**Product**
A telepresence robot for intensive care. Staff drive it to the bedside from outside the room, see and talk to the patient, and send in small items.

**Who and why**
Hospitals want fewer entries into isolation rooms. A small hospital-equipment maker will build 30 a year.

**Fit and mass**
- Through 900 mm doors; at most 600 mm wide and deep, and 1.6 m tall
- Turns on the spot within a 0.8 m circle
- At most 60 kg, so that two people can load it into a van

**Driving**
- At least 0.8 m/s on a level floor
- Climbs a 1:12 ramp laden, and holds there without power
- Crosses 15 mm door sills
- Staff can push it when its power is dead
- Stops when its base touches something ahead or behind, and before a step down

**At the bedside**
- Carries 3 kg, in items up to 200 x 120 x 70 mm, which must not roll out
- Shows the caller's face and a second picture; two-way sound
- The driver sees ahead and behind

**Power**
- 24 V, 120 W on average, 2 hours between charges

**Strength and safety**
- Each hand grip takes 100 N level or 150 N down
- Parked, it doesn't tip under a level push of 70 N at 1.1 m height
- A stop control that bystanders can reach

**Cleaning and service**
- Outside wiped daily with disinfectant; cooling air not drawn from the floor
- Main control electronics reachable without lifting off the body

**Cost**
- EUR 6,000 for parts and making, with tooling spread over two years

**Maker**
A general equipment workshop with machining, sheet metal, welding, printing and electronics assembly. Regular suppliers do moulding, casting, extrusion, finishing and circuit boards.

## Design

**What the ramp, the battery and a leaning nurse ask**

1. **Load cases.** I size the drive for 55 kg: 52 kg by my count of the parts, and 3 kg of payload. Starting at 0.3 m/s² on 1:12, with 2% rolling resistance, takes 55 x (9.81 x 0.103 + 0.3) = 72 N. That is 3.6 N m at each of two 200 mm wheels. Two hours at 120 W take 240 Wh.

**Turning beside a bed and still gripping on a sill**

2. **Two driven wheels on the middle line, four castors near the corners.** The base is 584 mm square with 50 mm corners, so it turns in a circle of 0.78 m. Driven wheels at the rear, 216 mm back, would save two castors but sweep 1.1 m.

3. **Each drive wheel is sprung.** With a rigid frame, front castors on a 15 mm sill would lift the middle by 7.5 mm, and the drive wheels would hang. Each wheel therefore rides on a swing arm of 4.76 mm S355 plate, with 13 mm of travel down and 27 mm up. The stop screw meets the ends of a curved slot.
   - A 95 N gas spring acts 44 mm from the pivot, and the wheel 95 mm from it: 44 N at the tyre. The drive's own 5.9 kg adds about 58 N.
   - The pivot is only 45 mm above the floor, so wheel load changes by 45/95 = 0.47 of the pull.

**A drive that fits between the wheels**

4. **Motor above the axle, with a toothed belt.** In line, gear motor (142 mm), hub (48) and brake (42) need 232 mm a side; there are 190 mm from the robot's middle to the wheel. The belt also gives 40:16 teeth. A brushed planetary motor of 1.6 N m and 230 rpm then yields 1.6 x 2.5 x 0.95 = 3.8 N m and 0.96 m/s unloaded. Brushed motors serve the cost aim.

5. **Hub.** Two 6003 bearings sit in a turned aluminium housing and carry a C45 axle. With half the robot's weight (270 N) on one wheel and 120 N of belt pull, the axle sees about 57 MPa at its keyway. C45 bears roughly 250 MPa in rotating bending, and the keyway's notch about halves that.

6. **Brake.** A spring-applied 4.5 N m brake on each axle holds without power; the ramp takes 55 x 9.81 x 0.083 x 0.1 / 2 = 2.2 N m. A lever on the rear hatch lifts both brakes by cable, so a dead robot can be pushed.

**Tall, narrow and not to fall over**

7. **Lead-acid batteries at floor level.** Two 12 V, 18 Ah blocks hold 432 Wh. Lithium would save several kilograms, but here 10 kg whose middle is 123 mm above the floor is useful ballast, and lead costs less. The blocks stand at front and back in folded steel trays, behind steel bumpers.

8. **Welded frame below, light mast above.** The chassis is 20 mm square steel tube. The mast has four aluminium posts, 20 x 20 x 2 mm. Taken as separate cantilevers, they see 83 MPa when one handle's tip is pushed with 100 N; 6061 keeps about 110 MPa beside a weld.

**A skin that wipes clean at 30 a year**

9. **Three rotationally moulded HDPE shells with 4 mm walls.** Folded or thermoformed panels would put long seams where disinfectant collects. Injection moulds for a torso 904 mm tall would, by my estimate, cost over EUR 100,000: more than EUR 1,600 a robot over 60 robots. Rotational moulds are far cheaper and give closed hollow bodies; openings are routed afterwards.

10. **The shells may vary.** One per cent of the torso's height is 9 mm. So the torso is bolted only at its foot, the mast ends 12 mm under its roof, and the head's neck slides in the mast's cap. HDPE creeps, so its hexagonal rivet nuts sit in aluminium frames and strips that stop them spinning.

11. **Handles load the mast, not the shell.** Each printed PA12 handle sits on a 16 mm square aluminium stud, which passes a 34 mm hole in the wall. With 150 N at the tip, 184 mm beyond its outer screw, the stud sees 150 x 184 / 647 = 43 MPa at that screw's hole.

**What the patient and the driver see**

12. **Front.** One flat ABS panel, with a printed tray bonded behind it, holds an 81 x 133 mm and a 165 x 100 mm screen, the call camera, speakers and microphone. The head has a camera at front and back. The niche below is 242 x 147 mm at its back and about 85 mm deep. Its floor falls 3 degrees inward, so a vial rolls to the back, and a lip 15 mm high keeps it in when the robot brakes. Behind the lip, about 75 mm of depth is left for items 70 mm deep.

13. **Wiring and air.** Drive electronics face the rear hatch in an open folded box. The computer and converters sit on a shelf behind the service cover. One loom joins them through the mast's foot, which is sealed to the torso, so the fan draws filtered air from the back and none from the floor. Leads to hatch and fan have slack, so both covers can be wired before closing. A red button on the back cuts motor power and sets the brakes, while the call goes on.

**Making**
- Shells: rotational moulding, then routing and drilling. Drafted recesses let the moulds part. The niche's lip would lock the torso in its mould, so the moulder cuts it from 6 mm HDPE sheet and welds it in with hot air.
- Chassis and mast: sawn tube and laser-cut plate, welded in jigs; the chassis is powder coated.
- Trays, straps, bumpers and control box: laser-cut and folded.
- Axles and housings: turned and milled. Bearing seats on the axle are ground.
- Gaskets, pads and filter: laser-cut foam, with no tooling.
- Handles and device carrier: sintered nylon.
- Bought: motors, belts, wheels, brakes, encoders, gas springs, castors, batteries, screens, cameras and modules.

**Assembly**
1. Fit castors and trays to the coated chassis.
2. Build each drive on the bench, lift it in from below and pin it. Add gas spring and wheel.
3. Fit batteries, straps, bumpers and control box. Wire them and test the drives with the wheels raised, on test leads in place of the hatch and the stop button.
4. Lower the base shell over the chassis.
5. Build mast, torso, head, handles and panel as one tower. Set it on and draw up four M6 bolts from the sides.
6. Connect and close the rear hatch.

**Check against the brief**
- Size: met; 584 x 584 x 1,412 mm, with 508 mm over the handles. Turning circle: met, 0.78 m, or 0.79 with a shell 1% over size, against 0.8.
- Mass: met on estimate. The limit is 60 kg and my count of the parts comes to about 52 kg; weigh the first one.
- Speed: to be tested laden; 0.96 m/s unloaded.
- Ramp: torque met, 3.8 N m against 2.8 to keep climbing. Starting at 0.3 m/s² takes 3.6; if mass or rolling resistance exceeds my estimate, the robot starts more gently. Backing up it needs a friction of more than 0.4, so a wet ramp is to be tested. Holding torque: met, 4.5 against 2.2 N m.
- Sills: missed from rest; to be tested with a run-up. The 75 mm castors won't climb 15 mm from rest, so stronger gas springs must shift load from them to the drive wheels. Larger castors would take the room that tipping needs.
- Pushing when dead: met on level floors, through the release lever. Missed on slopes, because nothing then holds the robot. The lever must become a sprung grip beside a handle, which sets the brakes when let go; its cables must then part with the tower, and how they do has to be worked out.
- Stop on contact: to be tested at the skirt, missed above it. Only the skirt's front and back are sensed, not the torso. It could squeeze an arm against a bed rail, so it needs soft contact strips at front and back too. The controller has a bedside speed of 0.2 m/s, from which the robot runs on 0.2² / (2 x 1.6) = 0.013 m, plus the reaction. The strips must give by more than that; their place and thickness have to be worked out. So must a softer buffer for the skirt, where gap and bump strip give 7 mm at most. From full speed the robot would push on by 0.29 m, so distance sensors must slow it before it touches.
- Step down: missed above about 0.4 m/s, and at any speed when the robot meets the edge at an angle. The floor sensors lead the castors by only 76 mm straight ahead and by almost nothing at 45 degrees, so the robot must be kept from open stairs. Distance sensors above the skirt must watch the floor farther out, corners included: stopping from full speed takes 0.96² / (2 x 1.6) = 0.29 m on the level and, down a 1:12 ramp that takes 0.8 m/s² off the braking, 0.96² / (2 x 0.8) = 0.58 m, plus the reaction. On a wet floor the tyres may slip, so stopping there is to be tested.
- Payload and item size: the niche has the room; 3 kg on its HDPE floor is to be tested. Not rolling out: met, by the lip. The sloping floor alone would hold round items only in gentle driving on level floors: when the brakes stop the robot from full speed, their 90 N / 55 kg = 1.6 m/s² outweighs the 0.5 m/s² of the slope, and on a 1:12 ramp with the front downhill 4.8 degrees outweigh the floor's 3. A 70 mm roll climbs the 15 mm lip only above 1.4 g, and 147 - 15 = 132 mm still lets in items 120 mm tall.
- Screens, sound and both views: met.
- Power: not shown. The 432 Wh are a 20-hour rating; emptied in two hours, lead blocks give roughly 65%. That is 280 Wh when new, against 240, but 225 once they are worn to 80%. A discharge at 120 W, down to the 22 V at which the battery guard cuts off, must settle when to change them or whether larger ones are needed.
- Handle loads: met in the stud, with 43 MPa against a yield of about 240, even if the thread's notch triples it, and in the posts, with 83 MPa against 110; the mast's foot and its welds are to be tested.
- Tipping: too close to call. With castors trailing inward and the robot leaning until its drive wheels reach their lower stop, about 510 N x 164 mm / 1,100 mm = 76 N overturns it, against 70. That is why the base is 584 mm wide: with castors and skirt 30 mm farther in all round, and 50 kg, 491 x 134 / 1,100 = 60 N would do it. The 6 N in hand rest on my count of 52 kg, so the tipping force must be measured, and ballast added low down if it falls short. Larger castors would stand and trail farther inward, and 14 mm of that takes the force back under 70 N, so the castors stay at 75 mm.
- Stop control: met, 1,210 mm up on the back.
- Cleaning: to be tested with the ward's disinfectant. Air intake: met, at the back of the torso.
- Electronics access: met through hatch and service cover. Batteries, belts and brakes need the tower and base shell off, the price of closed shells.
- Cost: not costed; parts, making and a sixtieth of the tooling must be priced against the EUR 6,000 before release. Rotational moulding, lead batteries, brushed motors and identical drive pieces on both sides serve it.
- 30 a year: met by processes with little tooling.

**To do next**
1. Settle the gas springs: strong enough for a sill, yet weak enough to keep the castors down when the robot starts and brakes.
2. Add them, the brake grip, torso strips, skirt buffers and distance sensors to the model below, which has none of these changes yet.
3. Build one, price it, weigh it and run the tests named above. Release the design only then.

design.py (build123d, millimetres) builds the pieces and their assembly, and ends with product, the parts list, where each made piece names the folder of its shop programs. Its other words: bodies: what moves as one, the first standing still; joins: how the copies of a body hold; joints: a tree, each at 0 in the pose drawn; stops: copies that meet at the end of a range; loops: pins that close a linkage; couples: gears, screws, belts and cables; rolls: how it runs on the floor; cables: drawn only; order: each copy with the way it comes from, and how far; show: about six seconds of the product at work; along: threaded on before the wire is fixed; carries: the load of its use; yearly: how many are made in a year; spec: the ratings, loads, sizes and flows of such a product; drives: what moves each axis; tools: tool points with their payload. Part 1 of 5:

FILE: design.py
"""ICU telepresence robot: three hollow shells on a welded chassis, with two sprung, belt-driven wheels and four castors."""

import functools
import math

from build123d import *


SIDES = (-1, 1)  # the robot looks to -y, so -1 is its right side
CORNERS = [(sx, sy) for sy in SIDES for sx in SIDES]
UP, DOWN = (Align.CENTER, Align.CENTER, Align.MIN), (Align.CENTER, Align.CENTER, Align.MAX)

# ---- Stock and holes
WALL = 4
PLATE, HEAVY_SHEET, STEEL_SHEET, LIGHT_SHEET, FOOT_PLATE = 4.76, 3.04, 1.9, 1.52, 6.35
TUBE, TUBE_R, STEEL_WALL, ALU_WALL = 20, 2.5, 1.5, 2  # square tube
PANEL_T, COVER_T = 3, HEAVY_SHEET  # the front panel is ABS, stiffened by its carrier; the rear covers are aluminium
EDGE_BREAK = 0.4  # on the rear covers and the bumpers, where a hand meets a cut edge
RIVET_NUT_HOLE, RIVET_NUT_HEAD, RIVET_NUT_HEAD_T = {4: 6, 6: 9}, {4: 9, 6: 13}, {4: 1, 6: 1.5}
FOAM_T, FOAM_GAP, GASKET_W, GASKET_LAND = 1.5, RIVET_NUT_HEAD_T[4], 5.5, 7.5  # a cover stops on its rivet nuts' heads and so squeezes its gasket by a third
PAD_T, PAD_GAP = 10, 7  # thick foam, which takes up a battery's tolerance
CLEAR = {3: 3.4, 4: 4.5, 5: 5.5, 6: 6.6, 8: 9}  # clearance holes, ISO 273 medium
STANDOFF_HOLE, STANDOFF_H, CLINCH_HOLE, VENT_HOLE, SHOULDER_PLAY = 4.2, 8, 8.7, 3.3, 0.1
SHELL_NUT_HOLE, SHELL_NUT_L = {4: 7, 6: 10.5}, {4: 14, 6: 18}  # a shell's rivet nuts are hexagonal and are set in metal behind its wall, so they can't spin when it creeps
SLEEVE_BORE, SLEEVE_D, SLEEVE_FLANGE, SLEEVE_FLANGE_T = 5, 8, 14, 1  # a steel sleeve takes the clamping where a screw passes a shell
grid = lambda w, h: [(sx * w / 2, sy * h / 2) for sx, sy in CORNERS]
spots = lambda at, holes: [(at[0] + x, at[1] + y) for x, y in holes]

# ---- Shells: each is a square frustum (height, width below, width above, corner radius, lower and upper edge radius)
FLOOR_GAP, BASE_TOP = 30, 405
BASE = (BASE_TOP - FLOOR_GAP, 584, 534, 50, 6, 40)
TORSO = (904, 398, 326, 50, 14, 10)
HEAD = (102, 311, 372, 34, 6, 26)
TORSO_TOP = BASE_TOP + TORSO[0]
HEAD_Z = TORSO_TOP + FOAM_GAP
SKIRT_OPENING, SKIRT_OPENING_R = 568, 42
MAST_OPENING, OPENING_R = (258, 210), 12
NECK, NECK_H, NECK_R, NECK_PLAY, NECK_OPENING = (138, 118), 32, 14, 1.5, (110, 90)  # the neck locates the head and slides in the mast's cap
HEAD_SCREWS, HEAD_GASKET, HEAD_STRIP = grid(80, 150), (166, 178), (100, 20)
FOOT_BOLT_XS, FOOT_BOLT_Y, FOOT_STRIP, FOOT_FOAM_T = (-90, 0, 90), 118, (204, 22), 2.4  # the torso is fixed at its foot only
ACCESS_HOLE = 20  # in the base's sides, one before each mast bolt
NICHE_W, NICHE_H, NICHE_Z, NICHE_BACK, NICHE_R, NICHE_DRAFT = 242, 147, 697, 102, 4, 1
NICHE_TILT = 4  # less the draft, its floor leans 3 degrees inward, so what lies there rolls to the back
NICHE_LIP, NICHE_LIP_IN = (232, 6, 15), 12  # it keeps round items in when the robot brakes or points downhill; its middle lies this far inside the mouth
HEAD_EYE_Z, HEAD_EYE_D, HEAD_EYE_THREAD = 1360, 17, 14
STOP_Z, PANEL_HOLE_PLAY = 1210, 0.5  # the stop button in the back

# ---- Covers: height of the middle, (tall, wide below, wide above, corner radius), depth of the recess, screws
PANEL_Z, PANEL, PANEL_DEPTH, PANEL_SCREWS = 1101, (354, 208, 175, 4), 12, [(-91, -169), (91, -169), (-78, 169), (78, 169)]
COVER_Z, COVER, COVER_SCREWS = 860, (520, 244, 208, 10), [(s * x, y) for x, y in ((113, -252), (105, 0), (96, 252)) for s in SIDES] + [(0, s * 252) for s in SIDES]
HATCH_Z, HATCH, HATCH_SCREWS = 250, (200, 344, 344, 10), grid(328, 184) + [(0, s * 92) for s in SIDES]
FLUSH = COVER_T + FOAM_GAP
RECESS_PLAY, PANEL_DRAFT, COVER_DRAFT = 0.6, 10, 45
PANEL_BLEND, COVER_BLEND = 2, 5  # round the floor of a recess, under its cover
FRAME_PLAY = 0.7  # the free face of a wall ripples by this much round a recess; a frame is drawn on its high spots, and setting the nuts beds it in
MOUTH_R, MOUTH_INNER_R = 6, 3  # round the mouth of each recess and of the niche
PANEL_LEDGE, PANEL_LAND, COVER_LEDGE, LEDGE_R = GASKET_W, 28, 20, 8
PANEL_FRAME_IN, PANEL_FRAME_OUT = 2, 11  # from the panel's edge outward: the frame bears on the four lands only
# The front panel, from its middle
LENS_Y, LENS_D, LENS_THREAD = 157, 28, 20
MIC_AT, MIC_HOLE, SENSOR_AT, SENSOR_HOLE = (-6.5, 133), 5, (6.5, 133), 10
PORTRAIT, PORTRAIT_Y, LANDSCAPE, LANDSCAPE_Y, WINDOW_PLAY, WINDOW_R = (81, 133), 59, (165, 100), -79, 0.5, 1.5
GRILLE_X, GRILLE_Y, GRILLE_R, GRILLE_HOLE, GRILLE_COUNT = 67, 56, 15, 6, 5
CARRIER_TOP, CARRIER_BOTTOM, CARRIER_H, CARRIER_T, CARRIER_PLAY = 142, -136, 16, 3, 1
SCREEN_POST_INSET, SCREEN_WINDOW_INSET = 8, 16
SPEAKER_D, SPEAKER_RIM, SPEAKER_BACK_D, MIC_D, SENSOR_D, SEAT_PLAY = 36, 2.4, 33, 6, 8.2, 0.3
SENSOR_FLANGE, SENSOR_TAB, SENSOR_LEADS, SENSOR_LEAD_HOLE, SEAT_DEEP = 9.3, 0.9, 5.08, 6.6, 6  # JEDEC TO-39
FAN_Y, FAN_SLOTS, FAN_WEB, INLET_Y, FILTER, FILTER_HOLE = 100, (30, 46, 54, 54, 46, 30), 3, -190, (192, 55), 7.5
VENT_W, VENT_L, VENT_PITCH = 5, 70, 14
GRID, GRID_WINDOW, GRID_SCREWS, GRID_STANDOFF_H = (186, 56), (76, 42), [(-88, 0), (88, 0)], 10  # it holds the filter, which is changed with two screws
SWITCH_AT, FUSE_AT, CHARGE_FUSE_AT, SOCKET_AT = (0, 63), (-60, 63), (60, 63), (115, 63)  # high on the leaning wall, where the skirt keeps knocks off them
SWITCH_THREAD, FUSE_THREAD = 22, 14
RELEASE_AT, RELEASE_CASE, RELEASE_DEEP, RELEASE_FLANGE, RELEASE_FLANGE_T, RELEASE_SCREWS = (0, 5), 40, 18, (72, 48), 2, [(-29, -15), (29, 15)]  # the brakes' hand release

# ---- Handles
HANDLE_Z, HANDLE_TIP, HANDLE_NECK, HANDLE_R = 1081, 254, (46, 55), 9
HANDLE_FLARE, HANDLE_FLARE_L, HANDLE_RIM_L, HANDLE_BLENDS = 9, 10, 14, (8, 5, 6)
STUD, STUD_FROM, STUD_TO, STUD_SCREW_XS, STUD_GLUE, STUD_PLAY = 16, 20, 230, (30, 70), 0.2, 1  # a square bar that reaches into the mast
STUD_WALL_HOLE, STUD_SLIDE = 34, 6  # the shell may lie 7 higher or lower round the stud, and the handle slides 3 in or out to meet it

# ---- Data sheets of the bought units
# Tube plug
TUBE_PLUG_A = 20  # tube outside, longer side or diameter
TUBE_PLUG_B = 20  # tube outside, shorter side or diameter
TUBE_PLUG_ROUND = 0  # 1 for a round tube, 0 for a square or flat one
TUBE_PLUG_R = 3.0  # corner radius of the tube, outside
TUBE_PLUG_WALL = STEEL_WALL - 0.02  # its ribs press on the tube's wall
TUBE_PLUG_CAP = 0  # 1 for a cap over the tube, 0 for a plug inside
TUBE_PLUG_HEAD = 3  # thickness of the end that shows
TUBE_PLUG_DEEP = 11  # depth in the tube, or length over it
TUBE_PLUG_SKIN = 1.2  # wall thickness of the plug's sleeve or of the cap
# Castor
SWIVEL_CASTOR_PLATE_D = 75  # wheel diameter
SWIVEL_CASTOR_PLATE_W = 25  # tread width
SWIVEL_CASTOR_PLATE_H = 100  # total height, floor to plate top
SWIVEL_CASTOR_PLATE_PL = 77  # plate length
SWIVEL_CASTOR_PLATE_PW = 67  # plate width
SWIVEL_CASTOR_PLATE_PT = 2.5  # plate thickness
SWIVEL_CASTOR_PLATE_HX = 61.5  # bolt holes apart, along the plate's length
SWIVEL_CASTOR_PLATE_HY = 51.5  # bolt holes apart, along its width
SWIVEL_CASTOR_PLATE_HOLE = 8.2  # bolt hole
SWIVEL_CASTOR_PLATE_OFF = 24  # axle behind the swivel axis
SWIVEL_CASTOR_PLATE_HUB = 32  # hub length, between the fork's legs
SWIVEL_CASTOR_PLATE_AXLE = 8  # axle bolt
SWIVEL_CASTOR_PLATE_T = 2.5  # fork sheet thickness
SWIVEL_CASTOR_PLATE_RACE = 50  # diameter of the swivel bearing
SWIVEL_CASTOR_PLATE_RH = 9  # height of the swivel bearing
# Gear motor
PLANETARY_GEAR_MOTOR_D = 56  # gearbox diameter
PLANETARY_GEAR_MOTOR_MOTOR = 52  # motor diameter
PLANETARY_GEAR_MOTOR_GEAR = 50  # gearbox length, longer with each stage
PLANETARY_GEAR_MOTOR_CAN = 92  # motor length behind it
PLANETARY_GEAR_MOTOR_ENC = 0  # encoder's length behind the motor, without its plug; 0 without one
PLANETARY_GEAR_MOTOR_SHAFT = 12  # shaft diameter
PLANETARY_GEAR_MOTOR_FLAT = 11  # shaft thickness at the flat
PLANETARY_GEAR_MOTOR_CUT = 25  # length of the flat
PLANETARY_GEAR_MOTOR_E = 32  # shaft length from the front face
PLANETARY_GEAR_MOTOR_BOSS = 32  # centring boss diameter
PLANETARY_GEAR_MOTOR_BH = 4  # centring boss height
PLANETARY_GEAR_MOTOR_PCD = 44  # bolt circle
PLANETARY_GEAR_MOTOR_N = 4  # tapped holes
PLANETARY_GEAR_MOTOR_MS = 5  # thread of the holes
PLANETARY_GEAR_MOTOR_DEEP = 10  # depth of the holes
# Brake
SPRING_BRAKE_OD = 87  # coil body's diameter
SPRING_BRAKE_L = 42.3  # length from the mounting face
SPRING_BRAKE_PCD = 72  # circle of the three mounting screws
SPRING_BRAKE_HOLE = 4.3  # hole for a mounting screw
SPRING_BRAKE_SLEEVE = 8  # diameter of the spacer sleeves round the screws
SPRING_BRAKE_FLANGE = 6  # thickness of the steel flange on z = 0; 0 if the disc rubs on the machine's own face
SPRING_BRAKE_DISC = 6  # friction disc's thickness
SPRING_BRAKE_PLATE = 5  # armature plate's thickness
SPRING_BRAKE_GAP = 0.2  # air gap when braked
SPRING_BRAKE_BORE = 14  # hub's bore, H7
SPRING_BRAKE_KEY = 5  # keyway's width
SPRING_BRAKE_KH = 2.3  # keyway's depth in the hub
SPRING_BRAKE_HUB = 24  # hub's outer diameter
SPRING_BRAKE_HL = 18  # hub's length
SPRING_BRAKE_WIRE = 1.6  # lead's outer diameter
SPRING_BRAKE_PIN = 5  # the two pins on which the release lever turns
SPRING_BRAKE_PIN_Z = 24  # their place, from the mounting face
SPRING_BRAKE_YOKE = 46  # radius inside the lever's yoke
SPRING_BRAKE_LEVER = 90  # from the axis to the lever's cable hole
SPRING_BRAKE_TILT = 8  # the lever's turn that lifts the brake
# Encoder
MAGNETIC_ENCODER_D = 31.83  # ring diameter over its magnetic rim
MAGNETIC_ENCODER_BORE = 12  # bore, H7
MAGNETIC_ENCODER_WIDE = 10  # width of the magnetic rim
MAGNETIC_ENCODER_HUB = 22  # hub diameter
MAGNETIC_ENCODER_TALL = 18  # ring height with its hub
MAGNETIC_ENCODER_SET = 3  # set screws, two at 90 degrees
MAGNETIC_ENCODER_VERNIER = 0  # poles on a second track, by which the reader knows its place in the turn; 0 if incremental
MAGNETIC_ENCODER_GAP = 0.5  # air gap as drawn
MAGNETIC_ENCODER_RL = 35  # reader length, along the rim
MAGNETIC_ENCODER_RH = 25  # reader depth, away from the ring
MAGNETIC_ENCODER_RT = 10  # reader thickness, along the shaft
MAGNETIC_ENCODER_RS = 28  # between the reader's two M3 screws
MAGNETIC_ENCODER_RX = 17  # from the reader's sensing face to its screws
MAGNETIC_ENCODER_CABLE = 4.5  # cable diameter
# Stop button
EMERGENCY_STOP_D = 22  # threaded body in the hole
EMERGENCY_STOP_COLLAR = 29.5  # collar diameter
EMERGENCY_STOP_COLLAR_H = 11  # collar height
EMERGENCY_STOP_HEAD = 40  # mushroom head diameter
EMERGENCY_STOP_HEAD_H = 19  # head height
EMERGENCY_STOP_RISE = 39  # head's top above the panel, without a key
EMERGENCY_STOP_TRAVEL = 5  # travel to the latch
EMERGENCY_STOP_KEY_D = 0  # lock barrel in the head, 0 for twist release
EMERGENCY_STOP_PANEL = 2  # panel thickness that it is drawn for
EMERGENCY_STOP_MAX_PANEL = 5  # thickest panel
EMERGENCY_STOP_NUT = 29  # fixing ring diameter
EMERGENCY_STOP_NUT_H = 6  # fixing ring height
EMERGENCY_STOP_DEEP = 47  # depth behind the panel's front, without solder tabs
EMERGENCY_STOP_BLOCK_W = 10  # width of one contact block
EMERGENCY_STOP_BLOCK_L = 38  # length of the contact blocks
EMERGENCY_STOP_BLOCKS = 2  # contact blocks side by side
EMERGENCY_STOP_SCREW = 5.5  # head of a terminal screw, turned from behind (0: solder tabs)
EMERGENCY_STOP_TERM_W = 0  # solder tab's width (0: screw terminals)
EMERGENCY_STOP_TERM_T = 0  # solder tab's thickness
EMERGENCY_STOP_TERM_L = 0  # solder tab's length
# Fan
FAN_S = 60  # side of the square frame
FAN_T = 15  # depth of the frame
FAN_P = 50  # pitch of the four screw holes
FAN_HOLE = 4.3  # screw hole
FAN_FL = 7.5  # thickness of each of the two flanges
FAN_BORE = 57  # air duct's inner diameter
FAN_HUB = 29  # rotor hub's diameter
FAN_BLADES = 7  # blades
FAN_ARMS = 3  # struts that hold the motor
FAN_ARM = 2.4  # depth of the struts
FAN_WIRE = 1.2  # lead's outer diameter
# Charging socket
CIRCULAR_GX_RING = 3  # pins on the circle
CIRCULAR_GX_PC = 7.6  # pins' circle
CIRCULAR_GX_PIND = 2  # pin diameter
CIRCULAR_GX_THREAD = 16  # thread, pitch 1 mm
CIRCULAR_GX_FRONT = 11.5  # from the panel's back to the front end
CIRCULAR_GX_FLANGE = 19  # flange diameter
CIRCULAR_GX_FT = 2.5  # flange thickness
CIRCULAR_GX_REAR = 16  # diameter behind the flange
CIRCULAR_GX_BACK = 7.5  # from the panel's back to the insert's end
CIRCULAR_GX_CUP = 4.5  # length of the solder cups
CIRCULAR_GX_L = 23.5  # length overall
CIRCULAR_GX_INSIDE = 13.2  # bore for the plug
CIRCULAR_GX_NUT = 18  # nut across flats
CIRCULAR_GX_NUTT = 2  # nut thickness
# Gas spring
GAS_SPRING_EYES_L = 145  # length extended, between the eyes' middles
GAS_SPRING_EYES_STROKE = 40  # stroke
GAS_SPRING_EYES_ROD = 6  # rod diameter
GAS_SPRING_EYES_TUBE = 15  # tube diameter
GAS_SPRING_EYES_BODY = 70  # tube length
GAS_SPRING_EYES_PIN = 6.1  # hole in the eye
GAS_SPRING_EYES_EYE = 12  # eye's outer diameter
GAS_SPRING_EYES_T = 6  # eye's thickness
GAS_SPRING_EYES_END = 16  # eye's middle to its shoulder

# ---- Chassis
CASTOR_AT, CASTOR_H, CASTOR_HOLES = 216, SWIVEL_CASTOR_PLATE_H, (SWIVEL_CASTOR_PLATE_HX, SWIVEL_CASTOR_PLATE_HY)
CASTOR_PAD, CASTOR_PAD_WINDOW = [(100, 120), (184, 120), (280, 195), (280, 225), (235, 269), (100, 269)], 36  # its tip backs the skirt's side, and its end carries the bumper
CROSS_Y, CROSS_L, UPRIGHT_X = 130, 366, 150
CROSS_Z, FRAME_TOP = CASTOR_H + PLATE + TUBE / 2, BASE_TOP - WALL - PAD_GAP
UPRIGHT_L = FRAME_TOP - CROSS_Z - TUBE / 2
BAY_Y = CROSS_Y - TUBE / 2
SIDE_RAIL_L, TOP_RAIL_L, UPRIGHT_Z = 2 * BAY_Y, 2 * UPRIGHT_X - TUBE, FRAME_TOP - UPRIGHT_L / 2
SPINE_L, SPINE_Z = 276, CROSS_Z - TUBE  # it lies under the cross tubes
TOP_RAIL_Y, MAST_BOLT_Z = 30, 345
MAST_SLEEVE_BORE, MAST_SLEEVE_D, MAST_SLEEVE_HOLE = 8, 11, 11.2  # a sleeve, welded into each upright and dressed flush, keeps the mast's bolt from crushing it
BASE_PAD, BASE_PAD_X = (230, 16), 151  # foam on the side rails, which presses the base shell up against the torso's foot

# ---- Bumpers: a steel angle behind the skirt at each end keeps knocks off the battery, and carries a bump strip and two floor sensors
BUMPER_Y, BUMPER_FLANGE, HEAVY_BEND = 277, 24, 3.2
BUMPER_EDGE = [(155, 34), (245, 92)]  # its lower edge rises over the castors
BUMPER_BOLT_XS, BUMPER_BOLT_Y = (145, 220), 260.5
BUMP_STRIP, BUMP_STRIP_Z, BUMP_LEAD_HOLE = (450, 12, 4), 88, 6
FLOOR_SENSOR, FLOOR_SENSOR_X, FLOOR_SENSOR_Z, FLOOR_SENSOR_HOLES = (31, 20, 11), 142, 61, [(-12.7, 6), (12.7, 6)]  # high enough to keep the floor in range over a sill

# ---- Batteries: each stands in a tray under a strap. With strap and bumper unscrewed, it lifts over the tray's lip and slides out
BATTERY = (181, 77, 167)
BATTERY_Y, TRAY_Z, TRAY_IN, TRAY_OUT, TRAY_L, TRAY_LIP, TRAY_LIP_W, STEEL_BEND = 180, 38, 185, 250, BATTERY[1], 12, 170, 2
BATTERY_Z, TRAY_SCREWS = TRAY_Z + STEEL_SHEET, grid(224, 55)
STRAP_Y, STRAP_W, STRAP_PAD_L, STRAP_SCREWS = 186, 25, 160, [(x, 0) for x, _ in TRAY_SCREWS[:2]]
TERMINAL_X, TERMINAL_Y = 76, 26

# ---- Drive: a swing arm carries the gear motor, the belt and the wheel's hub
WHEEL_D, WHEEL_W, TRACK = 200, 40, 420
AXLE_Z, ARM_X = WHEEL_D / 2, 151
PIVOT_Y, PIVOT_Z = -95, 45  # near the floor, so that driving and braking change the wheel's load little
SWING, STOP_R, STOP_ANGLE, STOP_PIN, STOP_SLOT = (-7.5, 18), 40, 88, 8, 9  # 13 down and 27 up at the wheel
BELT_PITCH, BELT_TEETH, BELT_W, SMALL_TEETH, LARGE_TEETH = 5, 75, 15, 16, 40  # HTD 375-5M-15
BELT_C, BELT_LEAN, BELT_SLACKEN, BELT_TAKE_UP = 115.9, 9, 16, 3  # the motor swings in until the belt passes both pulleys' flanges, and out to tighten it
MOTOR_EAR, MOTOR_EAR_R, MOTOR_PLATE_R, MOTOR_PLAY, WRENCH_AT, WRENCH_SQUARE = 42, 10, 34, 1, (-17, 25), 6.5  # a 1/4 inch torque wrench at 5.5 N m sets 60 N a strand
MOTOR_Y, MOTOR_Z = BELT_C * math.sin(math.radians(BELT_LEAN)), AXLE_Z + BELT_C * math.cos(math.radians(BELT_LEAN))
SPRING_FOOT, SPRING_HEAD, SPRING_SPACER_L, SPRING_SHOULDER = (-58, 72), (-104, 188), 5.5, 12
ARM_PIVOT_R, ARM_HUB_R, ARM_STOP_R, ARM_BLEND = 15, 36, 11, 10
PIVOT_TUBE_D, PIVOT_BORE, PIVOT_TUBE_L, BUSH_FLANGE, PIVOT_PLAY = 22, 14, 72, 1, 0.5
PIN_D, PIN_FIT, PIN_L, PIN_THREAD = 12, 0.06, 80, 10  # a shoulder screw, ISO 7379
PIVOT_OUT = ARM_X + PLATE + 0.5
LUG_OUT_X = PIVOT_OUT + BUSH_FLANGE + PIVOT_PLAY
LUG_IN_X = PIVOT_OUT - PIVOT_TUBE_L - BUSH_FLANGE - PIVOT_PLAY - PLATE
LUG_R, LUG_TIP_R, LUG_SLOT_R = 13, 9, 11
AXLE_GROOVE, CLIP_GROOVE_W = 13.4, 1.1  # DIN 471, 14

# The hub, along its axis outward from the brake's face
BEARING_BORE, BEARING_OD, BEARING_W = 17, 35, 10  # 6003-2RS
HOUSING_L, HOUSING_D, HOUSING_FLANGE_D, HOUSING_FLANGE_T = 42, 64, 88, 10
SPIGOT_D, SPIGOT_L, HOUSING_LIP_D, HOUSING_LIP_T, HOUSING_PCD, HOUSING_TAP = 42, 6, 31, 4, 54, 14
COLLAR_D, COLLAR_L, END_FLOAT = 21, 19.6, 0.2
BORE_GROOVE_D, BORE_GROOVE_W, BORE_CLIP_T = 37, 1.6, 1.5  # DIN 472, 35
COLLAR_AT = HOUSING_LIP_T + BEARING_W
BORE_CLIP_AT = COLLAR_AT + COLLAR_L + BEARING_W + END_FLOAT
BRAKE_BORE, BRAKE_HUB = SPRING_BRAKE_BORE, (SPRING_BRAKE_FLANGE, SPRING_BRAKE_FLANGE + SPRING_BRAKE_HL)
READER_FACE, READER_PLATE_BORE, RING_PLAY = -SPRING_BRAKE_L - PLATE, 18, 0.6
RING_BORE, RING_AT = MAGNETIC_ENCODER_BORE, READER_FACE - RING_PLAY
READER_AT = MAGNETIC_ENCODER_D / 2 + MAGNETIC_ENCODER_GAP + MAGNETIC_ENCODER_RX
PULLEY_AT, PULLEY_L, PULLEY_BORE, BELT_MID = 53, 28, 15, 18
HUB_X = ARM_X - HOUSING_L
WHEEL_END = TRACK / 2 + WHEEL_W / 2 - HUB_X
AXLE_IN, AXLE_OUT, AXLE_TAP, SEAT_FIT, SLIP_FIT, LEAD_IN = -66, WHEEL_END - 1, 16, 0.01, 0.02, 0.5
BEARING_SEAT, WHEEL_CAP_D = BEARING_OD + SEAT_FIT, 26  # H7: the outer rings stand still under the load, so they slide in by hand between lip and circlip
KEY_W, KEY_DEPTH, HUB_KEYWAY = 5, 3, 2.3  # DIN 6885 A
KEYS = [(-15, 12, BRAKE_BORE), (67, 25, PULLEY_BORE), (101, 25, PULLEY_BORE)]  # middle, length, shaft

# ---- Control box: a channel on the rear uprights, open toward the rear hatch, so each unit is reached with a straight driver
BOX_W, BOX_H, BOX_DEEP, ALU_BEND = 320, 106, 40, 1.6
BOX_Y, BOX_Z, BOX_SCREWS = CROSS_Y + TUBE / 2 + RIVET_NUT_HEAD_T[6], 273, grid(2 * UPRIGHT_X, 88)
BOARD, BOARD_T, BOARD_HOLE, BOARD_R = (120, 80), 1.6, 3.2, 3
BOARD_PLUGS = {"supply": (-46, 32), "stop": (-33, 32), "contactor": (-22, 32), "left brake": (-7, 32), "right brake": (6, 32), "release": (19, 32), "charger": (32, 32),
               "driver": (-42, -32), "left encoder": (-16, -32), "serial": (2, -32), "right encoder": (18, -32), "front bumper": (33, -32), "rear bumper": (40, -21)}  # where pin 1 of each keyed socket stands
# Each unit on standoffs: its middle, and its holes from there
BOARD_AT, BOARD_HOLES = (86.5, 0), grid(110, 70)
DRIVER_AT, DRIVER_HOLES = (-20, 0), grid(78, 56)
CONTACTOR_AT, CONTACTOR_HOLES = (-82.5, 0), [(0, -24), (0, 24)]
FUSES_AT, FUSES_HOLES = (-124.5, 0), [(0, -36), (0, 36)]
BOX_STANDOFFS = [*spots(BOARD_AT, BOARD_HOLES), *spots(DRIVER_AT, DRIVER_HOLES), *spots(FUSES_AT, FUSES_HOLES), *spots(CONTACTOR_AT, CONTACTOR_HOLES)]
GUARD_AT, GUARD_HOLES = (70, 22), [(-30, 0), (30, 0)]  # the battery guard stands on the upper flange: to the left of the middle, and out from the floor

# ---- Mast. Mast, torso and head are one tower, which lifts off the chassis after four bolts; then the base shell lifts off drives and batteries
POST_X, POST_Y, MAST_FOOT, MAST_FOOT_R, MAST_FOOT_PLAY = 110, 80, (2 * UPRIGHT_X - TUBE, 296), 10, 1.5  # the foot shuts the torso off from the base
POST_Z, ROOF_GAP = BASE_TOP - RIVET_NUT_HEAD_T[6], 12  # the moulded torso may be 9 longer or shorter than drawn
MAST_FOOT_Z, MAST_TOP = POST_Z - PLATE, TORSO_TOP - WALL - ROOF_GAP
POST_L = MAST_TOP - HEAVY_SHEET - POST_Z
LEG_R, LEG_HEEL, LEG_PLAY = 11, 46, 0.5  # the legs go down between the coated uprights with this play a side, and the bolts draw their tips up
LOOM_Y, GROMMET_HOLE, GROMMET_LIP, GROMMET_LIP_T = 54, 16, 22, 2
MAST_CAP, MAST_CAP_HOLE, HANDLE_PLATE, HANDLE_BAR = (250, 190), 16, (170, 60), (2 * POST_X + TUBE, 40)
SHELF_Z, SHELF, SHELF_SCREW_X = 880, (194, 180), 70
MAST_RAIL_L = 2 * POST_X - TUBE
COMPUTER_AT, COMPUTER_HOLES = (42, 25), grid(92, 62)
CONVERTER_ATS, CONVERTER_HOLES = [(-32, 20), (-75, 20)], [(0, -30), (0, 30)]
AMPLIFIER_AT, HUB_AT, MODULE_HOLES = (-55, -42), (40, -46), [(-24, 0), (24, 0)]
SHELF_STANDOFFS = [*spots(COMPUTER_AT, COMPUTER_HOLES), *spots(AMPLIFIER_AT, MODULE_HOLES), *spots(HUB_AT, MODULE_HOLES), *(p for at in CONVERTER_ATS for p in spots(at, CONVERTER_HOLES))]


# ================================================================ Shells
def half_width(shape, z):
    height, below, above = shape[:3]
    return (below + (above - below) * z / height) / 2


def wall_plane(shape, z, out):
    """The outer face of a shell's wall that looks along out, at height z above the shell's foot."""
    lean = (shape[1] - shape[2]) / 2 / shape[0]
    reach = half_width(shape, z)
    return Plane((out[0] * reach, out[1] * reach, z), (-out[1], out[0], 0), (*out, lean))


FRONT, BACK = (0, -1), (0, 1)
PANEL_PLANE = wall_plane(TORSO, PANEL_Z - BASE_TOP, FRONT).offset(-PANEL_DEPTH)
COVER_PLANE = wall_plane(TORSO, COVER_Z - BASE_TOP, BACK).offset(-FLUSH)
HATCH_PLANE = wall_plane(BASE, HATCH_Z - FLOOR_GAP, BACK).offset(-FLUSH)
STOP_PLANE = wall_plane(TORSO, STOP_Z - BASE_TOP, BACK)
NICHE_MOUTH = Plane(wall_plane(TORSO, NICHE_Z - BASE_TOP, FRONT).origin, (1, 0, 0), (0, -1, math.tan(math.radians(NICHE_TILT))))
EYE_PLANE, REAR_EYE_PLANE = (wall_plane(HEAD, HEAD_EYE_Z - HEAD_Z, out) for out in (FRONT, BACK))
ACCESS_PLANES = [wall_plane(BASE, MAST_BOLT_Z - FLOOR_GAP, (s, 0)) for s in SIDES]
ACCESS_HOLES = [(s * CROSS_Y, 0) for s in SIDES]
TORSO_BOLTS = [(x, s * FOOT_BOLT_Y) for s in SIDES for x in FOOT_BOLT_XS]


def frustum(shape, inset=0):
    """A shell's rounded body, or with inset the room inside it."""
    height, below, above, corner, lower, upper = shape
    lean = (below - above) / 2 / height
    wide = inset if lean > 0 else height - inset
    with BuildPart() as body:
        with BuildSketch(level(wide, down=lean < 0)):
            Rectangle(*[2 * (half_width(shape, wide) - inset * math.hypot(1, lean))] * 2)
        extrude(amount=height - 2 * inset, taper=math.degrees(math.atan(abs(lean))))
        fillet([e for e in body.edges() if abs((e @ 0).Z - (e @ 1).Z) > 1], corner - inset)
        fillet(body.edges().group_by(Axis.Z)[-1], upper - inset)
        fillet(body.edges().group_by(Axis.Z)[0], lower - inset)
    return body.part


def cover_outline(cover, grow=0):
    tall, below, above, radius = cover
    with BuildSketch() as outline:
        Polygon((-below / 2 - grow, -tall / 2 - grow), (below / 2 + grow, -tall / 2 - grow), (above / 2 + grow, tall / 2 + grow), (-above / 2 - grow, tall / 2 + grow), align=None)
        if radius + grow > 0:
            fillet(outline.vertices(), radius + grow)
    return outline.sketch


def cover_opening(cover, ledge, land=0):
    """The opening behind a cover: it leaves a ledge all round and, where that is too narrow for the screws, a land in each corner."""
    with BuildSketch() as opening:
        add(cover_outline((*cover[:3], ledge), -ledge))
        if land:
            chamfer(opening.vertices(), land)
        fillet(opening.vertices(), LEDGE_R)
    return opening.sketch


def recess(floor, cover, depth, draft, blend, inset):
    """What a drafted recess takes out of a shell's body or, with inset, out of the room inside: it rises from its floor and widens."""
    slope, rise = math.tan(math.radians(draft)), depth + 2
    with BuildPart() as tool:
        with BuildSketch(Plane.XY.offset(rise)):
            add(cover_outline(cover, RECESS_PLAY + inset * math.hypot(1, slope) + rise * slope))
        extrude(amount=-rise - inset, taper=draft)
        fillet(tool.edges().group_by(Axis.Z)[0], blend + inset)
    return floor * tool.part


def niche(inset):
    """It falls from its mouth toward its upright back."""
    slope, before = math.tan(math.radians(NICHE_DRAFT)), 20
    deep = before - NICHE_MOUTH.origin.Y - NICHE_BACK
    grow = 2 * (inset * math.hypot(1, slope) + deep * slope)
    with BuildPart() as plug:
        with BuildSketch():
            Rectangle(NICHE_W + grow, NICHE_H + grow)
        extrude(amount=deep + before, taper=NICHE_DRAFT)
    with BuildPart() as tool:
        add(-NICHE_MOUTH.offset(before) * plug.part)
        split(bisect_by=Plane.XZ.offset(NICHE_BACK - inset))
        fillet(tool.edges() - tool.faces().sort_by(Axis.Y)[0].edges(), NICHE_R + inset)
    return tool.part


def mouths(part, face):
    """The rims of the hollows in one wall of a shell."""
    flat = [f for f in part.faces().filter_by(GeomType.PLANE) if abs(face.to_local_coords(f.center()).Z) < 0.01 and f.normal_at().dot(face.z_dir) > 0.9999]
    return [e for f in flat for w in f.inner_wires() for e in w.edges()]


@functools.cache
def base_body(inset=0):
    with BuildPart() as body:
        add(frustum(BASE, inset))
        add(recess(HATCH_PLANE, HATCH, FLUSH, COVER_DRAFT, COVER_BLEND, inset), mode=Mode.SUBTRACT)
        fillet(mouths(body.part, HATCH_PLANE.offset(FLUSH - inset)), MOUTH_INNER_R if inset else MOUTH_R)
    return body.part


@functools.cache
def torso_body(inset=0):
    with BuildPart() as body:
        add(frustum(TORSO, inset))
        add([recess(PANEL_PLANE, PANEL, PANEL_DEPTH, PANEL_DRAFT, PANEL_BLEND, inset), recess(COVER_PLANE, COVER, FLUSH, COVER_DRAFT, COVER_BLEND, inset), niche(inset)], mode=Mode.SUBTRACT)
        for wall in (PANEL_PLANE.offset(PANEL_DEPTH - inset), COVER_PLANE.offset(FLUSH - inset)):
            fillet(mouths(body.part, wall), MOUTH_INNER_R if inset else MOUTH_R)
    return body.part


@functools.cache
def head_body(inset=0):
    with BuildPart() as body:
        add(frustum(HEAD, inset))
        with BuildSketch(Plane.XY.offset(inset)):
            RectangleRounded(NECK[0] - 2 * inset, NECK[1] - 2 * inset, NECK_R - inset)
        extrude(amount=-NECK_H)
        if inset:
            fillet([e for f in body.faces().filter_by(Plane.XY) for w in f.inner_wires() for e in w.edges()], inset)
        else:
            fillet(body.edges().group_by(Axis.Z)[0], WALL)
    return body.part


def level(z, down=False):
    return Plane((0, 0, z), (1, 0, 0), (0, 0, -1 if down else 1))


def rounded(size, radius):
    with BuildSketch() as outline:
        RectangleRounded(*size, radius)
    return outline.sketch


def with_play(size, radius, play):
    return rounded([n + 2 * play for n in size], radius + play)


def square_to(face, way):
    return Plane(face.origin, face.x_dir, way)


def end_opening(name, z, down, outline):
    return name, level(z, down), level(z, down).z_dir, outline


def side_opening(name, face, outline):
    """It is routed square to the wall opposite, on which the shell lies meanwhile."""
    return name, face, Vector(0, face.z_dir.Y, -face.z_dir.Z), outline


# What is routed out of each shell (name, outer face, the cutter's axis, outline) and what is drilled (outer face, places, diameter)
def base_openings():
    return [side_opening("hatch", HATCH_PLANE, cover_opening(HATCH, COVER_LEDGE)), end_opening("mast", BASE[0], False, with_play(MAST_FOOT, MAST_FOOT_R, MAST_FOOT_PLAY)),
            end_opening("skirt", 0, True, rounded((SKIRT_OPENING, SKIRT_OPENING), SKIRT_OPENING_R))]


def torso_openings():
    return [side_opening("panel", PANEL_PLANE, cover_opening(PANEL, PANEL_LEDGE, PANEL_LAND)), side_opening("cover", COVER_PLANE, cover_opening(COVER, COVER_LEDGE)),
            end_opening("neck", TORSO[0], False, with_play(NECK, NECK_R, NECK_PLAY)), end_opening("foot", 0, True, rounded(MAST_OPENING, OPENING_R))]


def head_openings():
    return [end_opening("neck", -NECK_H, True, rounded(NECK_OPENING, OPENING_R))]


BASE_HOLES = [*[(face, ACCESS_HOLES, ACCESS_HOLE) for face in ACCESS_PLANES], (HATCH_PLANE, HATCH_SCREWS, SHELL_NUT_HOLE[4])]
TORSO_HOLES = [(level(0, True), TORSO_BOLTS, SHELL_NUT_HOLE[6]), (level(TORSO[0]), HEAD_SCREWS, SLEEVE_D),
               (PANEL_PLANE, PANEL_SCREWS, SHELL_NUT_HOLE[4]), (COVER_PLANE, COVER_SCREWS, SHELL_NUT_HOLE[4]), (STOP_PLANE, [(0, 0)], EMERGENCY_STOP_D + PANEL_HOLE_PLAY),
               *[(wall_plane(TORSO, HANDLE_Z - BASE_TOP, (s, 0)), [(0, 0)], STUD_WALL_HOLE) for s in SIDES]]
HEAD_HOLES = [(level(0, True), HEAD_SCREWS, SHELL_NUT_HOLE[4]), *[(face, [(0, 0)], HEAD_EYE_THREAD + PANEL_HOLE_PLAY) for face in (EYE_PLANE, REAR_EYE_PLANE)]]
BREAK_THROUGH = WALL + 1.5


def shell(body, openings, holes):
    with BuildPart() as part:
        add(body())
        add(body(WALL), mode=Mode.SUBTRACT)
        for _, face, way, outline in openings:
            with BuildSketch(square_to(face, way)):
                add(outline)
            extrude(amount=BREAK_THROUGH + face.z_dir.cross(way).length * outline.bounding_box().max.Y, both=True, mode=Mode.SUBTRACT)
        for face, places, d in holes:
            with BuildSketch(face), Locations(*places):
                Circle(d / 2)
            extrude(amount=BREAK_THROUGH, both=True, mode=Mode.SUBTRACT)
    return part.part


def make_base_shell():
    return shell(base_body, base_openings(), BASE_HOLES)


def make_torso_shell():
    return shell(torso_body, torso_openings(), TORSO_HOLES)


def make_head_shell():
    return shell(head_body, head_openings(), HEAD_HOLES)


def make_niche_lip():
    """A strip of HDPE sheet on edge, welded to the niche's floor: moulded on, it would lock the torso in its mould."""
    with BuildPart() as lip:
        Box(*NICHE_LIP, align=UP)
        fillet(lip.edges().filter_by(Axis.X).group_by(Axis.Z)[-1], 2)
    return lip.part


def make_handle():
    """Along z from the robot's middle; y is up. Its root follows the torso's leaning side, over a gasket."""
    root = half_width(TORSO, HANDLE_Z - BASE_TOP)
    rim = HANDLE_TIP - HANDLE_RIM_L
    with BuildPart() as handle:
        for z, grow in ((root - 5, 0), (rim - HANDLE_FLARE_L, 0), (rim, HANDLE_FLARE), (HANDLE_TIP, HANDLE_FLARE)):
            with BuildSketch(Plane.XY.offset(z)):
                RectangleRounded(HANDLE_NECK[0] + 2 * grow, HANDLE_NECK[1] + 2 * grow, HANDLE_R + grow)
        loft(ruled=True)
        for z, radius in zip((rim - HANDLE_FLARE_L, rim, HANDLE_TIP), HANDLE_BLENDS):
            fillet([e for e in handle.edges() if abs((e @ 0).Z - z) + abs((e @ 1).Z - z) < 0.01], radius)
        split(bisect_by=Plane((0, 0, root), (1, 0, 0), (0, (TORSO[1] - TORSO[2]) / 2 / TORSO[0], 1)).offset(FOAM_GAP))
        Box(STUD + STUD_GLUE, STUD + STUD_GLUE, STUD_TO + STUD_GLUE, align=UP, mode=Mode.SUBTRACT)
    return handle.part


def make_handle_stud():
    """Along x from the robot's middle, tapped through for its two screws."""
    with BuildPart() as stud:
        with BuildSketch(Plane.YZ.offset(STUD_FROM)):
            Rectangle(STUD, STUD)
        extrude(amount=STUD_TO - STUD_FROM)
        with Locations(*[(x, 0, STUD / 2) for x in STUD_SCREW_XS]):
            Hole(6 / 2)
    return stud.part


# ================================================================ Covers and gaskets
def make_front_panel():
    with BuildPart() as panel:
        with BuildSketch():
            add(cover_outline(PANEL))
            for places, d in ((PANEL_SCREWS, CLEAR[4]), ([(0, LENS_Y)], LENS_THREAD + PANEL_HOLE_PLAY), ([MIC_AT], MIC_HOLE), ([SENSOR_AT], SENSOR_HOLE)):
                with Locations(*places):
                    Circle(d / 2, mode=Mode.SUBTRACT)
            for (w, h), y in ((PORTRAIT, PORTRAIT_Y), (LANDSCAPE, LANDSCAPE_Y)):
                with Locations((0, y)):
                    RectangleRounded(w + 2 * WINDOW_PLAY, h + 2 * WINDOW_PLAY, WINDOW_R, mode=Mode.SUBTRACT)
            with Locations(*[(s * GRILLE_X, GRILLE_Y) for s in SIDES]):
                Circle(GRILLE_HOLE / 2, mode=Mode.SUBTRACT)
                with PolarLocations(GRILLE_R, GRILLE_COUNT, 90):
                    Circle(GRILLE_HOLE / 2, mode=Mode.SUBTRACT)
        extrude(amount=PANEL_T)
    return panel.part


def bare_edges(cover):
    """The wires of a cover's outer face that a hand meets: its outline and its vent slots. Heads and flanges hide the other openings."""
    face = cover.faces().sort_by(Axis.Z)[-1]
    return [w for w in face.inner_wires() if len(w.edges()) == 4] + [face.outer_wire()]


def make_service_cover(edge_break=EDGE_BREAK):
    with BuildPart() as cover:
        with BuildSketch():
            add(cover_outline(COVER))
            with Locations(*COVER_SCREWS, *spots((0, FAN_Y), grid(FAN_P, FAN_P))):
                Circle(CLEAR[4] / 2, mode=Mode.SUBTRACT)
            for k, length in enumerate(FAN_SLOTS):
                row = (k - (len(FAN_SLOTS) - 1) / 2) * (VENT_W + FAN_WEB)
                with Locations((0, FAN_Y + row)):
                    SlotOverall(length, VENT_W, mode=Mode.SUBTRACT)
            with Locations((0, INLET_Y)):
                with GridLocations(VENT_L + 10, VENT_PITCH, 2, 3):
                    SlotOverall(VENT_L, VENT_W, mode=Mode.SUBTRACT)
                with Locations(*GRID_SCREWS):
                    Circle(STANDOFF_HOLE / 2, mode=Mode.SUBTRACT)
        extrude(amount=COVER_T)
        if edge_break:
            chamfer([e for w in bare_edges(cover) for e in w.edges()], edge_break)
    return cover.part


def make_rear_hatch(edge_break=EDGE_BREAK):
    with BuildPart() as hatch:
        with BuildSketch():
            add(cover_outline(HATCH))
            with Locations(*HATCH_SCREWS, *spots(RELEASE_AT, RELEASE_SCREWS)):
                Circle(CLEAR[4] / 2, mode=Mode.SUBTRACT)
            for at, thread in ((SWITCH_AT, SWITCH_THREAD), (FUSE_AT, FUSE_THREAD), (CHARGE_FUSE_AT, FUSE_THREAD), (SOCKET_AT, CIRCULAR_GX_THREAD)):
                with Locations(at):
                    Circle((thread + PANEL_HOLE_PLAY) / 2, mode=Mode.SUBTRACT)
            with Locations(RELEASE_AT):
                RectangleRounded(*[RELEASE_CASE + 2 * PANEL_HOLE_PLAY] * 2, 4, mode=Mode.SUBTRACT)
        extrude(amount=COVER_T)
        if edge_break:
            chamfer([e for w in bare_edges(hatch) for e in w.edges()], edge_break)
    return hatch.part


def flat(outline, thickness, holes=(), window=None):
    """A piece cut from sheet: its outline less a window and round holes, given as (places, diameter)."""
    with BuildPart() as piece:
        with BuildSketch():
            add(outline)
            if window:
                add(window, mode=Mode.SUBTRACT)
            for places, d in holes:
                with Locations(*places):
                    Circle(d / 2, mode=Mode.SUBTRACT)
        extrude(amount=thickness)
    return piece.part


def gasket(cover, screws):
    """A narrow band round a cover's edge, with a land round each rivet nut."""
    with BuildSketch() as window:
        add(cover_outline((*cover[:3], 0), -GASKET_W))
        with Locations(*screws):
            Circle(GASKET_LAND, mode=Mode.SUBTRACT)
    return flat(cover_outline(cover), FOAM_T, [(screws, RIVET_NUT_HEAD[4] + 0.5)], window.faces().sort_by(SortBy.AREA)[-1])


def make_panel_gasket():
    return gasket(PANEL, PANEL_SCREWS)


def make_cover_gasket():
    return gasket(COVER, COVER_SCREWS)


def make_hatch_gasket():
    return gasket(HATCH, HATCH_SCREWS)


def band(size, radius, thickness=FOAM_T):
    return flat(rounded(size, radius), thickness, window=with_play(size, radius, -GASKET_W))


def make_head_gasket():
    """It runs round the neck and all four screws."""
    return band(HEAD_GASKET, NECK_R + GASKET_W)


def make_foot_gasket():
    """Between the mast's foot and the torso, so that the fan draws no air off the floor."""
    return band([n - 2 * MAST_FOOT_PLAY for n in MAST_FOOT], MAST_FOOT_R, FOOT_FOAM_T)


def make_handle_gasket():
    return band(HANDLE_NECK, HANDLE_R)


def nut_plate(outline, nuts, d, window=None):
    """Light sheet behind a shell's wall, with a hexagonal hole for each rivet nut."""
    with BuildPart() as plate:
        with BuildSketch():
            add(outline)
            if window:
                add(window, mode=Mode.SUBTRACT)
            with Locations(*nuts):
                RegularPolygon(RIVET_NUT_HOLE[d] / 2, 6, major_radius=False, mode=Mode.SUBTRACT)
        extrude(amount=LIGHT_SHEET)
    return plate.part


def make_panel_frame():
    return nut_plate(cover_outline(PANEL, PANEL_FRAME_OUT), PANEL_SCREWS, 4, cover_opening(PANEL, -PANEL_FRAME_IN, PANEL_LAND + 2 * (PANEL_LEDGE + PANEL_FRAME_IN)))


def make_cover_frame():
    return nut_plate(cover_outline(COVER), COVER_SCREWS, 4, cover_opening(COVER, COVER_LEDGE))


def make_hatch_frame():
    return nut_plate(cover_outline(HATCH), HATCH_SCREWS, 4, cover_opening(HATCH, COVER_LEDGE))


def make_head_strip():
    return nut_plate(rounded(HEAD_STRIP, 4), [(x, 0) for x, _ in HEAD_SCREWS[:2]], 4)


def make_foot_strip():
    return nut_plate(rounded(FOOT_STRIP, 4), [(x, 0) for x in FOOT_BOLT_XS], 6)


def make_air_filter():
    """Open-cell foam behind the inlet slots. It hangs on the grid's standoffs."""
    return flat(rounded(FILTER, 5), PAD_T, [(GRID_SCREWS, FILTER_HOLE)])


def make_filter_grid():
    with BuildSketch() as windows:
        with GridLocations(VENT_L + 10, 1, 2, 1):
            RectangleRounded(*GRID_WINDOW, 4)
    return flat(rounded(GRID, 4), LIGHT_SHEET, [(GRID_SCREWS, CLEAR[3])], windows.sketch)


def screen_posts(size, y=0):
    return spots((0, y), grid(*[n - 2 * SCREEN_POST_INSET for n in size]))


SCREEN_SCREWS = screen_posts(PORTRAIT, PORTRAIT_Y) + screen_posts(LANDSCAPE, LANDSCAPE_Y)
SPEAKERS = [(s * GRILLE_X, GRILLE_Y) for s in SIDES]


def make_device_carrier():
    """A tray behind the panel, bonded to it along its rim at z = 0. It seats the screens, the speakers and the two small sensors."""
    with BuildSketch() as plan:
        add(cover_outline((*PANEL[:3], 0), -PANEL_LEDGE - CARRIER_PLAY))
        with Locations((0, (CARRIER_TOP + CARRIER_BOTTOM) / 2)):
            Rectangle(PANEL[1], CARRIER_TOP - CARRIER_BOTTOM, mode=Mode.INTERSECT)
        fillet(plan.vertices(), LEDGE_R)
    with BuildPart() as carrier:
        extrude(plan.sketch, amount=-CARRIER_H)
        with BuildSketch():
            add(plan.sketch)
            offset(amount=-CARRIER_T)
            with Locations(*SPEAKERS):
                Circle(SPEAKER_D / 2 + CARRIER_T, mode=Mode.SUBTRACT)
            with Locations((0, SENSOR_AT[1] + 1.5)):
                RectangleRounded(30, 15, 2, mode=Mode.SUBTRACT)
        extrude(amount=CARRIER_T - CARRIER_H, mode=Mode.SUBTRACT)
        with Locations(*SPEAKERS):
            CounterBoreHole(SPEAKER_BACK_D / 2, (SPEAKER_D + SEAT_PLAY) / 2, SPEAKER_RIM)
        for at, through, d in ((MIC_AT, 4, MIC_D), (SENSOR_AT, SENSOR_LEAD_HOLE, SENSOR_FLANGE)):
            with Locations(at):
                CounterBoreHole(through / 2, (d + SEAT_PLAY) / 2, SEAT_DEEP)
        with Locations(SENSOR_AT):  # a slot for the thermometer's tab
            Box(2 * SENSOR_TAB, SENSOR_FLANGE / 2 + SENSOR_TAB + SEAT_PLAY, SEAT_DEEP, align=(Align.CENTER, Align.MIN, Align.MAX), mode=Mode.SUBTRACT)
        with Locations(*SCREEN_SCREWS):
            Hole(CLEAR[3] / 2)
        with BuildSketch():
            for size, y in ((PORTRAIT, PORTRAIT_Y), (LANDSCAPE, LANDSCAPE_Y)):
                with Locations((0, y)):
                    RectangleRounded(*[n - 2 * SCREEN_WINDOW_INSET for n in size], 5)
        extrude(amount=-CARRIER_H, mode=Mode.SUBTRACT)
    return carrier.part

# ================================================================ Chassis and mast
def tube(length, wall, holes, bolts=()):
    """Square tube along x about the origin, with holes (x, d) in its top wall and, for bolts, through both its sides."""
    with BuildPart() as part:
        with BuildSketch(Plane.YZ):
            RectangleRounded(TUBE, TUBE, TUBE_R)
            RectangleRounded(TUBE - 2 * wall, TUBE - 2 * wall, TUBE_R - wall, mode=Mode.SUBTRACT)
        extrude(amount=length / 2, both=True)
        for x, d in holes:
            with Locations((x, 0, TUBE / 2)):
                Hole(d / 2, TUBE / 2)
        for x, d in bolts:
            with Locations(Plane.XZ), Locations((x, 0)):
                Hole(d / 2)
    return part.part


UPRIGHT_BOLTS = [(MAST_BOLT_Z - UPRIGHT_Z, MAST_SLEEVE_HOLE)]
TUBES = {  # length, wall, holes in the top wall, holes through the sides
    "cross_tube": (CROSS_L, STEEL_WALL, []),
    "spine": (SPINE_L, STEEL_WALL, []),
    "front_upright": (UPRIGHT_L, STEEL_WALL, [], UPRIGHT_BOLTS),
    "rear_upright": (UPRIGHT_L, STEEL_WALL, [(BOX_Z + y - UPRIGHT_Z, RIVET_NUT_HOLE[6]) for x, y in BOX_SCREWS if x > 0], UPRIGHT_BOLTS),
    "side_rail": (SIDE_RAIL_L, STEEL_WALL, []),
    "top_rail": (TOP_RAIL_L, STEEL_WALL, []),
    "post": (POST_L, ALU_WALL, [(0, VENT_HOLE)]),  # vented for welding
    "shelf_rail": (MAST_RAIL_L, ALU_WALL, [(s * SHELF_SCREW_X, RIVET_NUT_HOLE[4]) for s in SIDES]),
}


def make_cross_tube():
    return tube(*TUBES["cross_tube"])


def make_spine():
    return tube(*TUBES["spine"])


def make_front_upright():
    return tube(*TUBES["front_upright"])


def make_rear_upright():
    return tube(*TUBES["rear_upright"])


def make_side_rail():
    return tube(*TUBES["side_rail"])


def make_top_rail():
    return tube(*TUBES["top_rail"])


def make_post():
    return tube(*TUBES["post"])


def make_shelf_rail():
    return tube(*TUBES["shelf_rail"])


on_pad = lambda points: [(CASTOR_AT - x, y - CASTOR_AT) for x, y in points if x > 0]
PAD_THREADS = [(on_pad(spots((0, BATTERY_Y), TRAY_SCREWS) + spots((0, STRAP_Y), STRAP_SCREWS)), 4), (on_pad([(x, BUMPER_BOLT_Y) for x in BUMPER_BOLT_XS]), 5)]


def make_castor_pad():
    """About the castor's axis; -y reaches under the cross tube, and +x inward to carry a battery's tray and strap. Two of the four are turned over."""
    with BuildSketch() as outline:
        Polygon(*on_pad(CASTOR_PAD)[::-1], align=None)
        fillet(outline.vertices(), 6)
    return flat(outline.sketch, PLATE, [(grid(*CASTOR_HOLES), CLEAR[8]), ([(0, 0)], CASTOR_PAD_WINDOW), *PAD_THREADS])


def hull(*circles):
    """The outline that a band takes round circles (x, y, r), given anticlockwise."""
    runs = []
    for (x0, y0, r0), (x1, y1, r1) in zip(circles, circles[1:] + circles[:1]):
        turn = math.atan2(y1 - y0, x1 - x0) - math.acos((r0 - r1) / math.hypot(x1 - x0, y1 - y0))
        runs.append([(x + r * math.cos(turn), y + r * math.sin(turn)) for x, y, r in ((x0, y0, r0), (x1, y1, r1))])
    with BuildSketch() as outline:
        with BuildLine():
            for (a, b), (c, _), circle in zip(runs, runs[1:] + runs[:1], circles[1:] + circles[:1]):
                run = Line(a, b)
                if circle[2]:
                    TangentArc(b, c, tangent=run % 1)
        make_face()
    return outline.sketch


def toward(radius, angle):
    return radius * math.cos(math.radians(angle)), radius * math.sin(math.radians(angle))


def lug(hole, root_z, *circles):
    """A lug about its hole, whose root stands on the back of a front tube at the height root_z."""
    reach, rise = hole[0] + BAY_Y, root_z - hole[1]
    return hull((-reach, rise + TUBE / 2, 0), (-reach, rise - TUBE / 2, 0), *circles)


PIVOT = (PIVOT_Y, PIVOT_Z)
LUG_SHOULDER = (-LUG_TIP_R, CROSS_Z + TUBE / 2 - LUG_TIP_R - PIVOT_Z, LUG_TIP_R)


def make_inner_lug():
    return flat(lug(PIVOT, CROSS_Z, (0, 0, LUG_R), LUG_SHOULDER), PLATE, [([(0, 0)], PIN_THREAD + SHOULDER_PLAY)])


def make_outer_lug():
    """The ends of its slot are the arm's stops."""
    play = math.degrees((STOP_SLOT - STOP_PIN) / 2 / STOP_R)
    droop, lift = STOP_ANGLE + SWING[0] + play, STOP_ANGLE + SWING[1] - play
    with BuildSketch() as slot:
        SlotArc(Edge.make_circle(STOP_R, Plane.XY, droop, lift), STOP_SLOT)
    outline = lug(PIVOT, CROSS_Z, (*toward(STOP_R, lift), LUG_SLOT_R), (0, 0, LUG_R), (*toward(STOP_R, droop), LUG_SLOT_R), LUG_SHOULDER)
    return flat(outline, PLATE, [([(0, 0)], PIN_D + SHOULDER_PLAY)], slot.sketch)


def make_spring_lug():
    return flat(lug(SPRING_HEAD, SPRING_HEAD[1], (0, 0, LUG_TIP_R)), PLATE, [([(0, 0)], 5 + SHOULDER_PLAY)])


def hat(inner, height, outer, t, radius):
    """The section of a folded channel on z = 0, with a flange turned outward at the top of each wall."""
    a, b = inner / 2, inner / 2 + t
    half = [(b, 0), (b, height - t), (outer / 2, height - t), (outer / 2, height), (a, height), (a, t)]
    with BuildSketch() as section:
        Polygon(*half, *[(-x, z) for x, z in half[::-1]], align=None)
        for corners, r in ((((b, 0), (a, height)), radius + t), (((a, t), (b, height - t)), radius)):
            fillet([v for v in section.vertices() if any(abs(abs(v.X) - x) + abs(v.Y - z) < 1e-6 for x, z in corners)], r)
    return section.sketch


def upstand(height, t, radius):
    """The section of an edge folded up: its bend starts at the origin and runs to +x."""
    with BuildSketch() as section:
        Polygon((-1, 0), (radius + t, 0), (radius + t, height), (radius, height), (radius, t), (-1, t), align=None)
        for (x, z), r in (((radius + t, 0), radius + t), ((radius, t), radius)):
            fillet([v for v in section.vertices() if abs(v.X - x) + abs(v.Y - z) < 1e-6], r)
    return section.sketch


TRAY_H = CASTOR_H - TRAY_Z
STRAP_H = BATTERY_Z + BATTERY[2] + PAD_GAP + STEEL_SHEET - CASTOR_H - PLATE


def make_battery_tray():
    with BuildPart() as tray:
        with BuildSketch(Plane.XZ):
            add(hat(TRAY_IN, TRAY_H, TRAY_OUT, STEEL_SHEET, STEEL_BEND))
        extrude(amount=TRAY_L / 2, both=True)
        for s in SIDES:
            with BuildSketch(Plane((0, s * TRAY_L / 2, 0), (0, s, 0), (s, 0, 0))):
                add(upstand(TRAY_LIP, STEEL_SHEET, STEEL_BEND))
            extrude(amount=TRAY_LIP_W / 2, both=True)
        with Locations(*TRAY_SCREWS):
            Hole(CLEAR[4] / 2)
    return tray.part


def make_battery_strap():
    """Drawn on its back, as it is folded."""
    with BuildPart() as strap:
        with BuildSketch(Plane.XZ):
            add(hat(TRAY_IN, STRAP_H, TRAY_OUT, STEEL_SHEET, STEEL_BEND))
        extrude(amount=STRAP_W / 2, both=True)
        with Locations(*STRAP_SCREWS):
            Hole(CLEAR[4] / 2)
    return strap.part


def make_strap_pad():
    return flat(rounded((STRAP_PAD_L, STRAP_W), 2), PAD_T)


def make_base_pad():
    return flat(rounded(BASE_PAD, 2), PAD_T)


BUMPER_BOLTS = [(s * x, BUMPER_BOLT_Y) for s in SIDES for x in BUMPER_BOLT_XS]
FLOOR_SENSORS = [(s * FLOOR_SENSOR_X, FLOOR_SENSOR_Z) for s in SIDES]
SENSOR_SCREWS = [p for at in FLOOR_SENSORS for p in spots(at, FLOOR_SENSOR_HOLES)]
